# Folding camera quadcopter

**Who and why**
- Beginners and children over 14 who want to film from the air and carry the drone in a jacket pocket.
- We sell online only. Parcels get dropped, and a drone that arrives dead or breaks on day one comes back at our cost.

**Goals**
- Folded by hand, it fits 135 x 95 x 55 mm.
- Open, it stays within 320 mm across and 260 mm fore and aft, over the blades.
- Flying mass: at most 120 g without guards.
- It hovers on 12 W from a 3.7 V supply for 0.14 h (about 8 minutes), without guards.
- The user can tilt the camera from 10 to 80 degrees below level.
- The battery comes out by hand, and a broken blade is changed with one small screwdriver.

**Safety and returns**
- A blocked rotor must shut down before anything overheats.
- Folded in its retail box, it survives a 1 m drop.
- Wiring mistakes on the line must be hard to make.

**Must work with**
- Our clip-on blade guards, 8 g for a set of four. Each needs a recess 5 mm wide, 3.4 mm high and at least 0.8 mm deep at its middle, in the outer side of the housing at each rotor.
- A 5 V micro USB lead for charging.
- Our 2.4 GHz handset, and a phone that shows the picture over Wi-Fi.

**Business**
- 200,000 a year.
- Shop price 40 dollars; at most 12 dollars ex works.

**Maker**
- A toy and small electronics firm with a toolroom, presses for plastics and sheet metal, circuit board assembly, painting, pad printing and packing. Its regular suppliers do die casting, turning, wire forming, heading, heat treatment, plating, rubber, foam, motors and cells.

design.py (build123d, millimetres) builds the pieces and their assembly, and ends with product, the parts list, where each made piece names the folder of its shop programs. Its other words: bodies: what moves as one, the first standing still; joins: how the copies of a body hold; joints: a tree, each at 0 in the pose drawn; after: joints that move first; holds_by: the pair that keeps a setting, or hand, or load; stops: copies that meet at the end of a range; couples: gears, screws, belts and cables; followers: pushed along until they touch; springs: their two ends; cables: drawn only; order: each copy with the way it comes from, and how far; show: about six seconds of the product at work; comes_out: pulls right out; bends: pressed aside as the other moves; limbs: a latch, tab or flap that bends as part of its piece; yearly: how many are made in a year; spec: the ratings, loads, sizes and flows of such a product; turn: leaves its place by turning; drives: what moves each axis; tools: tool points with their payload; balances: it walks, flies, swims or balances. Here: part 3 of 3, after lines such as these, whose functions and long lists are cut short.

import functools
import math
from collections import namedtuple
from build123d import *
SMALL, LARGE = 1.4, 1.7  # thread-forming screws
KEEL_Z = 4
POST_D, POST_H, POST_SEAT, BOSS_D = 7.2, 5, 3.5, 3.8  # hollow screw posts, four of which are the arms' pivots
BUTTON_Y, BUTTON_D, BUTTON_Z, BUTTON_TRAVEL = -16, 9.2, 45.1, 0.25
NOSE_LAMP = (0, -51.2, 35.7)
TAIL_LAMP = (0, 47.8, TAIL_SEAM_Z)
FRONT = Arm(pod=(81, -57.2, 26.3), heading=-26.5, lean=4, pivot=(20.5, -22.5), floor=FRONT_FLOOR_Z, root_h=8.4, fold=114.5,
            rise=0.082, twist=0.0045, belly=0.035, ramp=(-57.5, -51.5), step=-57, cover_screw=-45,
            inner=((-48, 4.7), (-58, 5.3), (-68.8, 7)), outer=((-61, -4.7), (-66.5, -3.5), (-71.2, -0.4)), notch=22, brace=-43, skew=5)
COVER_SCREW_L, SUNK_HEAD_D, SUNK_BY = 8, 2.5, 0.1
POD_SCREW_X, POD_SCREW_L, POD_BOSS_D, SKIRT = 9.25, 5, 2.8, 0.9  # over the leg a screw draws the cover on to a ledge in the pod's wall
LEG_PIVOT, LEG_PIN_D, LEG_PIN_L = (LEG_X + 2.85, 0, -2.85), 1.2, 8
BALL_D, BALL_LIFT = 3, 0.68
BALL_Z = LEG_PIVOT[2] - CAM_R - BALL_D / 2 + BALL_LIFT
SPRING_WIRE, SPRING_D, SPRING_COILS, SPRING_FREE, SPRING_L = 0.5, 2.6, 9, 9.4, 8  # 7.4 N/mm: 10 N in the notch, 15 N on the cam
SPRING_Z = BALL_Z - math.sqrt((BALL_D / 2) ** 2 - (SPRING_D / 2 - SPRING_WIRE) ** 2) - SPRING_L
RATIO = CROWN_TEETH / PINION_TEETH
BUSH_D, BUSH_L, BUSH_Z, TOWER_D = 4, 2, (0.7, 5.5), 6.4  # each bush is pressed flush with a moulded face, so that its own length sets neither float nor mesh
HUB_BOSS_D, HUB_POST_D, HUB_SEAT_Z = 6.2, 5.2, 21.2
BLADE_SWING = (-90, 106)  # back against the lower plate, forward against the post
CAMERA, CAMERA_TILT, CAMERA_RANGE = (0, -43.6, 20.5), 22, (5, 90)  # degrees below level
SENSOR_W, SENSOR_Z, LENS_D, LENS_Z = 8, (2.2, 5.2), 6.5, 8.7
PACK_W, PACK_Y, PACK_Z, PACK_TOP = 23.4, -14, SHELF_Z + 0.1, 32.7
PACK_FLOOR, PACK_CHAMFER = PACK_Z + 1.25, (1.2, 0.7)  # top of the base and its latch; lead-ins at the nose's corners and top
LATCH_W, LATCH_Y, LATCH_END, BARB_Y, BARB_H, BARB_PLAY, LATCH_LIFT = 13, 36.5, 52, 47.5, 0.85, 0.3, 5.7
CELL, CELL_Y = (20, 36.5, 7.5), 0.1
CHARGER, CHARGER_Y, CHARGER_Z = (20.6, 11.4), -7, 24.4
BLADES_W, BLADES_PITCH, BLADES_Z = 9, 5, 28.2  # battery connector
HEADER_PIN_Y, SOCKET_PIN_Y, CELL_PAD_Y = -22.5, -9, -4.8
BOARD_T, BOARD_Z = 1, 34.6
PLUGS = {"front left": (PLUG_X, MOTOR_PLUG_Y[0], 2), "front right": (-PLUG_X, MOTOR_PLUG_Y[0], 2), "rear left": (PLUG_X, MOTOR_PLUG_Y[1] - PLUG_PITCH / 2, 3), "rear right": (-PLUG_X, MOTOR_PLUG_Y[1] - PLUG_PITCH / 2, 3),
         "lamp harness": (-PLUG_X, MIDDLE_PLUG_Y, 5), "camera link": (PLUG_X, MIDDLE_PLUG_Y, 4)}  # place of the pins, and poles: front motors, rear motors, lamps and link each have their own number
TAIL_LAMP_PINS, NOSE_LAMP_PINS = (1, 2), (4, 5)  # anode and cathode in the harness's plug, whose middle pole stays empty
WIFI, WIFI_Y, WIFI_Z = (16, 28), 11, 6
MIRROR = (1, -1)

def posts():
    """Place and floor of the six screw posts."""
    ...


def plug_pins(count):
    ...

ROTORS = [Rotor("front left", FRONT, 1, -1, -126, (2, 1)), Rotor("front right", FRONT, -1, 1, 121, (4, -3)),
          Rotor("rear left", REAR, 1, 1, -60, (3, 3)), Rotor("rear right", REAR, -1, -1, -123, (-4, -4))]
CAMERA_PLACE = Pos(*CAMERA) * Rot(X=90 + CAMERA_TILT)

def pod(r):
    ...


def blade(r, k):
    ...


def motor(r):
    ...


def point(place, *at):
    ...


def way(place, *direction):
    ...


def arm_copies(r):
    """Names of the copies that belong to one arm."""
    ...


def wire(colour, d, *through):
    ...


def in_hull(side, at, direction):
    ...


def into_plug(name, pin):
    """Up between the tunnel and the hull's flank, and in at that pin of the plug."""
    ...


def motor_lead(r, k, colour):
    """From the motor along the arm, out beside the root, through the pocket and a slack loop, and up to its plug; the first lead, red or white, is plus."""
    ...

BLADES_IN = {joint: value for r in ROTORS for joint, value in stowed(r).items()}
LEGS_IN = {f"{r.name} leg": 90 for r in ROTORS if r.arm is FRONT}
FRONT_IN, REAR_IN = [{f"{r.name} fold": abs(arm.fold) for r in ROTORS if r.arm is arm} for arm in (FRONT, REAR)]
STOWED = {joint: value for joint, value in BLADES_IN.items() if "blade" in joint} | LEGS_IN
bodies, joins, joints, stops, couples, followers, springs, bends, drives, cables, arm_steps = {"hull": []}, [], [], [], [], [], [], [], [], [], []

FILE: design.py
for r in ROTORS:
    c, up, down = arm_copies(r), way(pod(r), 0, 0, 1), way(pod(r), 0, 0, -1)
    arm_body, rotor_body, motor_body, fold = f"{r.name} arm", f"{r.name} rotor", f"{r.name} motor", f"{r.name} fold"
    bodies[arm_body] = [c["Arm"], c["Cover"], c["Motor can"], c["Motor pad"], *c["Bushes"], *c["Screws"], c["Pod screw"]]
    bodies[rotor_body] = [c[piece] for piece in ("Rotor shaft", "Crown gear", "Lower hub", "Upper hub", "Hub screw")]
    bodies[motor_body] = [c["Motor shaft"], c["Pinion"]]
    joins += [[c["Pinion"], c["Motor shaft"], "press"], [c["Rotor shaft"], c["Crown gear"], "press"], *[[b, c["Cover"], "press"] for b in c["Bushes"]],
              [c["Motor pad"], c["Arm"], "glue"]]
    joints += [{"name": fold, "type": "hinge", "on": "hull", "moves": arm_body, "at": [r.side * r.arm.pivot[0], r.arm.pivot[1], r.arm.floor + POST_H / 2],
                "axis": [0, 0, math.copysign(1, r.side * r.arm.fold)], "range": [0, abs(r.arm.fold)], "holds_by": [c["Detent leaf"], c["Arm"]], "lifted": True,  # helped by the root ring's friction
                "after": BLADES_IN | LEGS_IN | (REAR_IN if r.arm is FRONT else {})},
               {"name": rotor_body, "type": "hinge", "on": arm_body, "moves": rotor_body, "at": point(pod(r), 0, 0, BUSH_Z[1]), "axis": way(pod(r), 0, 0, r.sense)},
               {"name": motor_body, "type": "hinge", "on": arm_body, "moves": motor_body, "at": point(motor(r), 0, 0, 0), "axis": way(motor(r), 0, 0, r.sense)}]
    stops += [{"joint": fold, "at": at, "between": [c["Arm"], "Lower shell-1"]} for at in (0, abs(r.arm.fold))]
    couples += [{"follows": motor_body, "drive": rotor_body, "ratio": RATIO, "between": [c["Pinion"], c["Crown gear"]]}]
    bends += [[c["Detent leaf"], c["Arm"]]]
    # 0.63 mN m/A and 0.62 ohm with its leads, 1.2 A steady and 2 A at the current limit, through 5 : 1 at 85 %. Hover takes 2.4 mN m, 1 A and 2.6 V at 6,000 rpm;
    # 3.7 V gives 7,900 rpm at 1.7 A, which lifts 1.7 times the weight.
    drives += [{"joint": rotor_body, "by": [c["Motor can"], c["Motor shaft"]], "rated": 0.003, "peak": 0.0051, "speed": 47400}]
    for k, name in enumerate(c["Blades"]):
        blade_body, swing = f"{r.name} blade {k + 1}", r.sense * r.swing[k]
        bodies[blade_body] = [name]
        joints += [{"name": blade_body, "type": "hinge", "on": rotor_body, "moves": blade_body, "at": point(blade(r, k), 0, 0, HUB_SEAT_Z - 1), "axis": way(pod(r), 0, 0, r.sense),
                    "range": [end - swing for end in BLADE_SWING], "holds_by": "load"}]  # loose, and flung out straight by the spin
    cables += [motor_lead(r, k, colour) for k, colour in enumerate(("red", "blue") if r.sense < 0 else ("white", "black"))]
    steps = [{"put": [c["Arm"]]}, {"put": [c["Motor pad"]], "from": down, "travel": 14},
             {"group": f"{r.name} drive", "steps": [
                 {"put": [c["Cover"]]}, {"put": [c["Bushes"][0]], "from": down, "travel": 10}, {"put": [c["Bushes"][1]], "from": up, "travel": 8},
                 {"group": motor_body, "steps": [{"put": [c["Motor can"], c["Motor shaft"]]}, {"put": [c["Pinion"]], "from": way(motor(r), 0, 0, 1), "travel": 8}]},
                 {"put": [f"@{motor_body}"], "from": up, "travel": 12}, {"put": [c["Rotor shaft"]], "from": down, "travel": 20}, {"put": [c["Crown gear"]], "from": up, "travel": 10}]},
             {"put": [f"@{r.name} drive"], "from": down, "travel": 22}, {"put": [*c["Screws"], c["Pod screw"]], "from": down, "travel": 14},
             {"group": f"{r.name} propeller", "steps": [{"put": [c["Lower hub"]]}, {"put": c["Blades"], "from": up, "travel": 10}, {"put": [c["Upper hub"]], "from": up, "travel": 8}]},
             {"put": [f"@{r.name} propeller"], "from": up, "travel": 10}, {"put": [c["Hub screw"]], "from": up, "travel": 12}]
    if r.arm is FRONT:
        leg_body_name, ball_body = f"{r.name} leg", f"{r.name} leg ball"
        bodies[leg_body_name], bodies[ball_body] = [c["Leg"], c["Leg spring"]], [c["Leg ball"]]
        bodies[arm_body] += [c["Leg pin"]]
        joins += [[c["Leg pin"], c["Cover"], "press"]]
        joints += [{"name": leg_body_name, "type": "hinge", "on": arm_body, "moves": leg_body_name, "at": point(pod(r), *LEG_PIVOT), "axis": way(pod(r), 0, 1, 0),
                    "range": [0, 90], "holds_by": [c["Leg ball"], c["Cover"]], "lifted": True},
                   {"name": ball_body, "type": "slide", "on": leg_body_name, "moves": ball_body, "at": point(pod(r), LEG_PIVOT[0], 0, BALL_Z), "axis": down, "range": [0, BALL_LIFT + 0.1]}]
        followers += [{"joint": ball_body, "between": [c["Leg ball"], c["Cover"]], "toward": -1}]
        springs += [{"copy": c["Leg spring"], "from": [leg_body_name, point(pod(r), LEG_PIVOT[0], 0, SPRING_Z)], "to": [ball_body, point(pod(r), LEG_PIVOT[0], 0, SPRING_Z + SPRING_L)]}]
        stops += [{"joint": leg_body_name, "at": at, "between": [c["Leg"], c["Cover"]]} for at in (0, 90)]
        steps += [{"group": leg_body_name, "steps": [{"put": [c["Leg"]]}, {"put": [c["Leg spring"]], "from": up, "travel": 17}, {"put": [c["Leg ball"]], "from": up, "travel": 9}]},
                  {"put": [f"@{leg_body_name}"], "from": down, "travel": 10}, {"put": [c["Leg pin"]], "from": way(pod(r), 0, 1, 0), "travel": 18}]
    arm_steps += [{"group": arm_body, "steps": steps}, {"put": [f"@{arm_body}"], "from": [0, 0, 1], "travel": 45}]

LENS_WAY = way(CAMERA_PLACE, 0, 0, 1)
SOCKETS, LEAD_PLUGS = [[*[f"{kind} {part}-{k}" for kind in ("Lead", "Rear") for k in (1, 2)], f"Harness {part}-1", f"Link {part}-1"] for part in ("socket", "plug")]
SOLDERED = [*SOCKETS, "Switch body-1", "Battery header-1", "Barometer-1", "Aerial-1"]

# Supply: the cell, 3.7 V, 500 mAh, 20 C, through its protection and the blade connector to VBAT on the flight board (3 A in hover, 8 A at most), by a 10 A fuse.
#   VBAT feeds the four motors: low-side MOSFET, flyback diode, 20 milliohm shunt, plug (two poles in front, three with one empty at the rear), two leads through each fold.
#   Red and blue motors turn the clockwise rotors, white and black ones the others. Unchecked, a blocked motor would draw 6 A; the controller reads each shunt
#   in every pulse of 48 kHz, holds the current at 2 A by the pulse width, and stops all four motors when one has stood at that limit for 0.2 s.
#   VSW is VBAT behind the switch that the power button latches (0.4 A): Wi-Fi module and camera by the four-pole link, nose and tail lamp (two leads each) by one five-pole plug, and the regulator.
#   +3V0 (60 mA): controller, receiver, inertial sensor, barometer and status lamp.
#   Stop: the handset's stop command, a lost signal or the power button takes all four gates low. The pack is charged from 5 V USB at 0.25 A.
for k, colour in enumerate(("red", "black")):
    pole, (_, nose_y, nose_z), (_, tail_y, tail_z) = -MIRROR[k], NOSE_LAMP, TAIL_LAMP
    cables += [wire(colour, 0.6, in_hull(-1, (1.25 * pole, nose_y + 4, nose_z), (0, 1, 0)), in_hull(-1, (7, -37 - pole / 2, 35.5), (1, 1, -0.1)), in_hull(-1, (10.8, -29, 28 + pole / 2), (0, 0.7, -1)),
                    in_hull(-1, (11.2, -16, 18 + pole / 2), (0, 1, -0.2)), in_hull(-1, (11.6, -4, 17 + pole / 2), (0, 1, 0)), *into_plug("lamp harness", NOSE_LAMP_PINS[k])),
               wire(colour, 0.6, in_hull(-1, (1.25 * pole, tail_y - 4, tail_z), (0, -1, 0)), in_hull(-1, (8, 30, 18 + pole / 2), (1, -1, 0)), in_hull(-1, (11.2, 23, 18.5 + pole / 2), (0, -1, 0)),
                    in_hull(-1, (11.2, 11, 18 + pole / 2), (0, -1, -0.2)), *into_plug("lamp harness", TAIL_LAMP_PINS[k])),
               wire(colour, 1.1, ("battery", [pole * BLADES_PITCH / 2, CELL_Y, PACK_Z + 7.2], [0, -1, 0]), ("battery", [pole * BLADES_PITCH / 2, CELL_PAD_Y, CHARGER_Z + BOARD_T], [0, 0, -1]))]
WIFI_END = WIFI_Y - WIFI[1] / 2
for pin, (colour, offset) in enumerate(zip(("red", "black", "yellow", "green"), plug_pins(4)), 1):
    z = 15 - offset * 0.6
    cables += [wire(colour, 0.6, in_hull(1, (4.75 + offset, WIFI_END, WIFI_Z + 2.2), (0, -1, 0)), in_hull(1, (5.5 + offset / 2, -14, z - 3.5), (0.2, -1, 0.4)), in_hull(1, (8.6, -18.5, z - 1), (1, 0, 0.2)),
                    in_hull(1, (11.2, -15, z), (0, 1, 0)), in_hull(1, (11.6, -3, z), (0, 1, 0)), *into_plug("camera link", pin))]
cables += [wire("orange", 0.4, ("camera", point(CAMERA_PLACE, 0, 3.8, SENSOR_Z[0]), way(CAMERA_PLACE, 0, 0, -1)), ("camera", point(CAMERA_PLACE, 0, 4, -11), way(CAMERA_PLACE, 0, 0, -1)),
                in_hull(1, (0, -27, 20), (0, 0, -1)), in_hull(1, (-1, -22, 8), (0, 1, 0)), in_hull(1, (-2, -15, 18), (0, 1, 0)),  # a loop for the tilt
                in_hull(1, (-3, -9, 10), (0, 0.5, -1)), in_hull(1, (-3, WIFI_END, WIFI_Z + 1.5), (0, 1, 0)))]

GREY, SLATE, DARK, BLACK = "#4b555f plastic", "#494f56 plastic", "#45484c plastic", "#2b2c2e plastic"
MOULDED = {"Upper shell": GREY, "Lower shell": GREY, "Grille": BLACK, "Power button": DARK, "Camera front": GREY, "Camera back": GREY, "Battery lid": GREY, "Battery base": GREY, "Battery tunnel": GREY,
           "Front left arm": SLATE, "Front right arm": SLATE, "Rear left arm": SLATE, "Rear right arm": SLATE, "Front cover": SLATE, "Rear cover": SLATE, "Leg": SLATE, "Lower hub": BLACK, "Upper hub": BLACK}
MOTOR = "coreless motor 7 x 20, shaft 1 with knurled end, 3.7 V, 55000 rpm, 0.55 ohm"
SWITCH = "tactile switch 6 x 6 x 5, surface mount, 1.6 N"


def made(name, material, finish, **more):
    return {name: {"folder": name.lower().replace(" ", "_"), "material": material, "finish": finish, **more}}


def bought(name, sold_as, material, finish, grams, **more):
    return {name: {"bought": sold_as, "material": material, "finish": finish, "grams": grams, **more}}


product = {
    "name": "Folding camera quadcopter",
    "yearly": 200000,
    "balances": True,
    "pieces": {
        **{key: entry for name, finish in MOULDED.items() for key, entry in made(name, "ABS", finish).items()},
        **made("Anticlockwise blade", "PP", BLACK), **made("Clockwise blade", "PP", BLACK),
        **made("Crown gear", "acetal (POM)", "white plastic"), **made("Pinion", "PA6", "white plastic"), **made("Detent leaf", "acetal (POM)", "white plastic", flexible=True),
        **made("Rotor shaft", "bolt steel 23MnB4", "nickel"), **made("Barometer pad", "foam", "black foam"),
        "Motor pad": {"folder": "rubber_pad", "material": "rubber", "finish": "black rubber"}, **made("Leg spring", "spring steel", "steel"), "Leg ball": {"bought": "BALL 3"},
        **made("Flight board", "FR4", "green"), **made("Charging board", "FR4", "green"),
        **{name: {"bought": "TAPPING 1.4x7", "finish": "nickel"} for name in ("Hub screw", "Camera screw")},
        **bought("Cover screw", "countersunk cross-head tapping screw 1.4 x 8", "steel", "blackened steel", 0.1,
                 threads=[{"male": True, "d": SMALL, "pitch": -0.5, "from": [0, 0, -0.8], "to": [0, 0, -COVER_SCREW_L]}]),
        **bought("Pod screw", "countersunk cross-head tapping screw 1.4 x 5", "steel", "blackened steel", 0.06,
                 threads=[{"male": True, "d": SMALL, "pitch": -0.5, "from": [0, 0, -0.8], "to": [0, 0, -POD_SCREW_L]}]),
        **bought("Leg pin", "hinge pin 1.2 x 8, knurled in the middle", "stainless steel", "steel", 0.07),
        "Shell screw": {"bought": "TAPPING 1.7x6"}, **{name: {"bought": "TAPPING 1.7x5"} for name in ("Board screw", "Tunnel screw")},
        "Camera ring": {"bought": "ORING 4x0.6"}, "Root ring": {"bought": "ORING 5.5x1"},
        "Nose lamp": {"bought": "LED 3", "finish": "clear"}, "Tail lamp": {"bought": "LED 3", "finish": "red plastic"},
        **bought("Motor can", MOTOR, "steel, nickel plated", "nickel", 3.2), **bought("Motor shaft", MOTOR, "stainless steel", "steel", 0.14),
        **bought("Bush", "sintered bronze bush 2 x 4 x 2", "sintered bronze, oil-soaked", "bronze", 0.12),
        **bought("Switch body", SWITCH, "pa6", "black plastic", 0.25), **bought("Switch plunger", SWITCH, "pom", "grey plastic", 0.03),
        **bought("Cell", "lithium polymer pouch cell 752035, 3.7 V, 500 mAh, 20 C, with 12 A protection board and thermistor", "cell in aluminium foil", "aluminium", 11.5),
        **bought("Battery header", "blade battery connector, male, 2 poles, 10 A, right angle", "pa6 and brass", "black plastic", 0.7),
        **bought("Battery socket", "blade battery connector, female, 2 poles, 10 A", "pa6 and bronze", "black plastic", 0.5),
        **bought("USB socket", "micro USB B socket, 5 poles, surface mount", "steel and pa6", "steel", 0.3),
        **bought("Lead socket", "board socket 1.25 mm, 2 poles, 2.5 A, keyed, right angle", "pa6 and bronze", "white plastic", 0.05),
        **bought("Lead plug", "crimp plug 1.25 mm, 2 poles, 2.5 A, keyed", "pa6 and bronze", "white plastic", 0.04),
        **bought("Rear socket", "board socket 1.25 mm, 3 poles, 2 A, keyed, right angle", "pa6 and bronze", "white plastic", 0.07),
        **bought("Rear plug", "crimp plug 1.25 mm, 3 poles, 2 A, keyed", "pa6 and bronze", "white plastic", 0.05),
        **bought("Harness socket", "board socket 1.25 mm, 5 poles, 2 A, keyed, right angle", "pa6 and bronze", "white plastic", 0.11),
        **bought("Harness plug", "crimp plug 1.25 mm, 5 poles, 2 A, keyed", "pa6 and bronze", "white plastic", 0.08),
        **bought("Link socket", "board socket 1.25 mm, 4 poles, 2 A, keyed, right angle", "pa6 and bronze", "white plastic", 0.09),
        **bought("Link plug", "crimp plug 1.25 mm, 4 poles, 2 A, keyed", "pa6 and bronze", "white plastic", 0.07),
        **bought("Barometer", "barometer chip BMP280", "steel lid on laminate", "steel", 0.01),
        **bought("Aerial", "wire aerial 2.4 GHz, 31 mm", "copper wire in pvc", "grey plastic", 0.05),
        **bought("Camera module", "camera module 8 x 8 with lens and flat cable, 0.15 W", "plastic and glass", "black plastic", 0.7),
        **bought("Wi-Fi module", "Wi-Fi video module 2.4 GHz, 3.7 V, 0.9 W", "FR4 with steel shield", "green", 2.5)},
    "bodies": bodies | {"camera": ["Camera front-1", "Camera back-1", "Camera module-1", "Camera screw-1", "Camera screw-2", "Camera ring-1", "Camera ring-2"],
                        "button": ["Power button-1", "Switch plunger-1"],  # the cap only rests on the plunger, and can lift until its flange meets the collar
                        "battery": ["Battery lid-1", "Battery base-1", "Cell-1", "Charging board-1", "Battery socket-1", "USB socket-1"]},
    # The pads are self-adhesive, cell and Wi-Fi module sit on foam tape, the plugs hold by their contacts; the case is welded by ultrasound, with its ridge drawn unmelted
    "joins": [*joins, *[[part, "Flight board-1", "solder"] for part in SOLDERED], *[[a, b, "press"] for a, b in zip(LEAD_PLUGS, SOCKETS)],
              ["Barometer pad-1", "Upper shell-1", "glue"], ["Wi-Fi module-1", "Lower shell-1", "glue"], ["Nose lamp-1", "Grille-1", "glue"], ["Tail lamp-1", "Lower shell-1", "glue"],
              ["Battery socket-1", "Charging board-1", "solder"], ["USB socket-1", "Charging board-1", "solder"], ["Cell-1", "Battery base-1", "glue"], ["Battery lid-1", "Battery base-1", "weld"]],
    "joints": [*joints,
               {"name": "camera tilt", "type": "hinge", "on": "hull", "moves": "camera", "at": list(CAMERA), "axis": [1, 0, 0],
                "range": [end - CAMERA_TILT for end in CAMERA_RANGE], "holds_by": ["Camera ring-1", "Lower shell-1"]},
               {"name": "power button", "type": "slide", "on": "hull", "moves": "button", "at": [0, BUTTON_Y, BUTTON_Z], "axis": [0, 0, -1], "range": [0, BUTTON_TRAVEL], "holds_by": "hand"},
               {"name": "battery", "type": "slide", "on": "hull", "moves": "battery", "at": [0, 10, BLADES_Z], "axis": [0, 1, 0], "range": [0, 66], "comes_out": True,
                "after": {"battery latch": LATCH_LIFT}, "holds_by": ["Battery base-1", "Upper shell-1"]}],  # the latch's barb hooks 0.75 into the shelf
    "limbs": [{"name": "battery latch", "of": "Battery base-1", "box": [[-LATCH_W / 2 - 0.5, LATCH_Y + 0.5, PACK_Z - 2], [LATCH_W / 2 + 0.5, LATCH_END + 1, PACK_Z + 3]],
               "at": [0, LATCH_Y, (PACK_Z + PACK_FLOOR) / 2], "axis": [1, 0, 0], "range": [0, LATCH_LIFT]}],
    "stops": [*stops, {"joint": "power button", "at": BUTTON_TRAVEL, "between": ["Switch plunger-1", "Switch body-1"]},
              {"joint": "camera tilt", "at": CAMERA_RANGE[0] - CAMERA_TILT, "between": ["Camera back-1", "Lower shell-1"]},
              {"joint": "camera tilt", "at": CAMERA_RANGE[1] - CAMERA_TILT, "between": ["Camera back-1", "Upper shell-1"]},
              {"joint": "battery", "at": 0, "between": ["Battery lid-1", "Upper shell-1"]}],
    "couples": couples,
    "followers": followers,
    "springs": springs,
    "bends": bends,
    "drives": drives,
    "tools": [{"on": "Lower shell-1", "at": [0, 0, KEEL_Z], "payload_kg": 0.008}],
    "cables": cables,
    "order": [
        {"put": ["Lower shell-1"]}, {"put": ["Wi-Fi module-1"], "from": [0, 0, 1], "travel": 40},
        {"group": "camera", "steps": [
            {"put": ["Camera front-1"]}, *[{"put": [copy], "from": way(CAMERA_PLACE, 0, 0, -1), "travel": 12} for copy in ("Camera module-1", "Camera back-1")],
            {"put": ["Camera screw-1", "Camera screw-2"], "from": LENS_WAY, "travel": 20}, *[{"put": [f"Camera ring-{k + 1}"], "from": [side, 0, 0], "travel": 4} for k, side in enumerate(MIRROR)]]},
        {"put": ["@camera"], "turn": {"at": list(CAMERA), "axis": [1, 0, 0], "angle": 55}, "from": [0, 0, 1], "travel": 32},  # it drops in lens down, past the chin
        *arm_steps,
        *[{"put": [f"{piece}-{n}" for n in (1, 2, 3, 4)], "from": [0, 0, 1], "travel": 35} for piece in ("Detent leaf", "Root ring")],
        {"group": "grille", "steps": [{"put": ["Grille-1"]}, {"put": ["Nose lamp-1"], "from": [0, 1, 0], "travel": 12}]},
        {"put": ["@grille"], "from": [0, 0, 1], "travel": 15}, {"put": ["Tail lamp-1"], "from": [0, 0, 1], "travel": 12},
        {"put": ["Battery tunnel-1"], "from": [0, 0, 1], "travel": 25}, {"put": ["Tunnel screw-1", "Tunnel screw-2"], "from": [0, 0, 1], "travel": 25},
        {"group": "flight board", "steps": [
            {"put": ["Flight board-1"]}, {"put": [*SOCKETS, "Barometer-1", "Aerial-1"], "from": [0, 0, 1], "travel": 6}, {"put": ["Switch body-1", "Switch plunger-1"], "from": [0, 0, 1], "travel": 6},
            {"put": ["Battery header-1"], "from": [0, 0, -1], "travel": 6}]},
        {"put": ["@flight board"], "from": [0, 0, 1], "travel": 20}, {"put": ["Board screw-1", "Board screw-2"], "from": [0, 0, 1], "travel": 15},
        *[{"put": [copy for copy, (x, _, _) in zip(LEAD_PLUGS, PLUGS.values()) if x * side > 0], "from": [side, 0, 0], "travel": 6} for side in MIRROR],  # in plain view, with the top off
        {"put": ["Power button-1"], "from": [0, 0, 1], "travel": 8},
        {"group": "top", "steps": [{"put": ["Upper shell-1"]}, {"put": ["Barometer pad-1"], "from": [0, 0, -1], "travel": 35}]},
        {"put": ["@top"], "from": [0, 0, 1], "travel": 45}, {"put": [f"Shell screw-{n + 1}" for n in range(len(posts()))], "from": [0, 0, -1], "travel": 45},
        {"group": "battery", "steps": [
            {"put": ["Battery base-1"]}, {"group": "charger", "steps": [{"put": ["Charging board-1"]}, {"put": ["Battery socket-1", "USB socket-1"], "from": [0, 0, 1], "travel": 6}]},
            {"put": ["@charger"], "from": [0, 0, 1], "travel": 10}, {"put": ["Cell-1"], "from": [0, 0, 1], "travel": 12}, {"put": ["Battery lid-1"], "from": [0, 0, 1], "travel": 15}]},
        {"put": ["@battery"], "from": [0, 1, 0], "travel": 70}],
    "show": [{"move": {"power button": BUTTON_TRAVEL, "camera tilt": 55}, "seconds": 0.5}, {"move": {"power button": 0, "camera tilt": 0}, "light": True, "seconds": 0.4},
             {"move": {joint: 1440 + turn for joint, turn in BLADES_IN.items() if joint.endswith("rotor")}, "seconds": 2, "steady": True},
             {"move": STOWED, "seconds": 0.5}, {"move": REAR_IN, "seconds": 0.6}, {"move": FRONT_IN, "seconds": 0.6},
             *[{"move": dict.fromkeys(joints_back, 0), "seconds": 0.5} for joints_back in (FRONT_IN, REAR_IN, STOWED)]],
    "spec": {"grams": 96, "volts": 3.7, "watts": 12, "run_hours": 0.14},
}
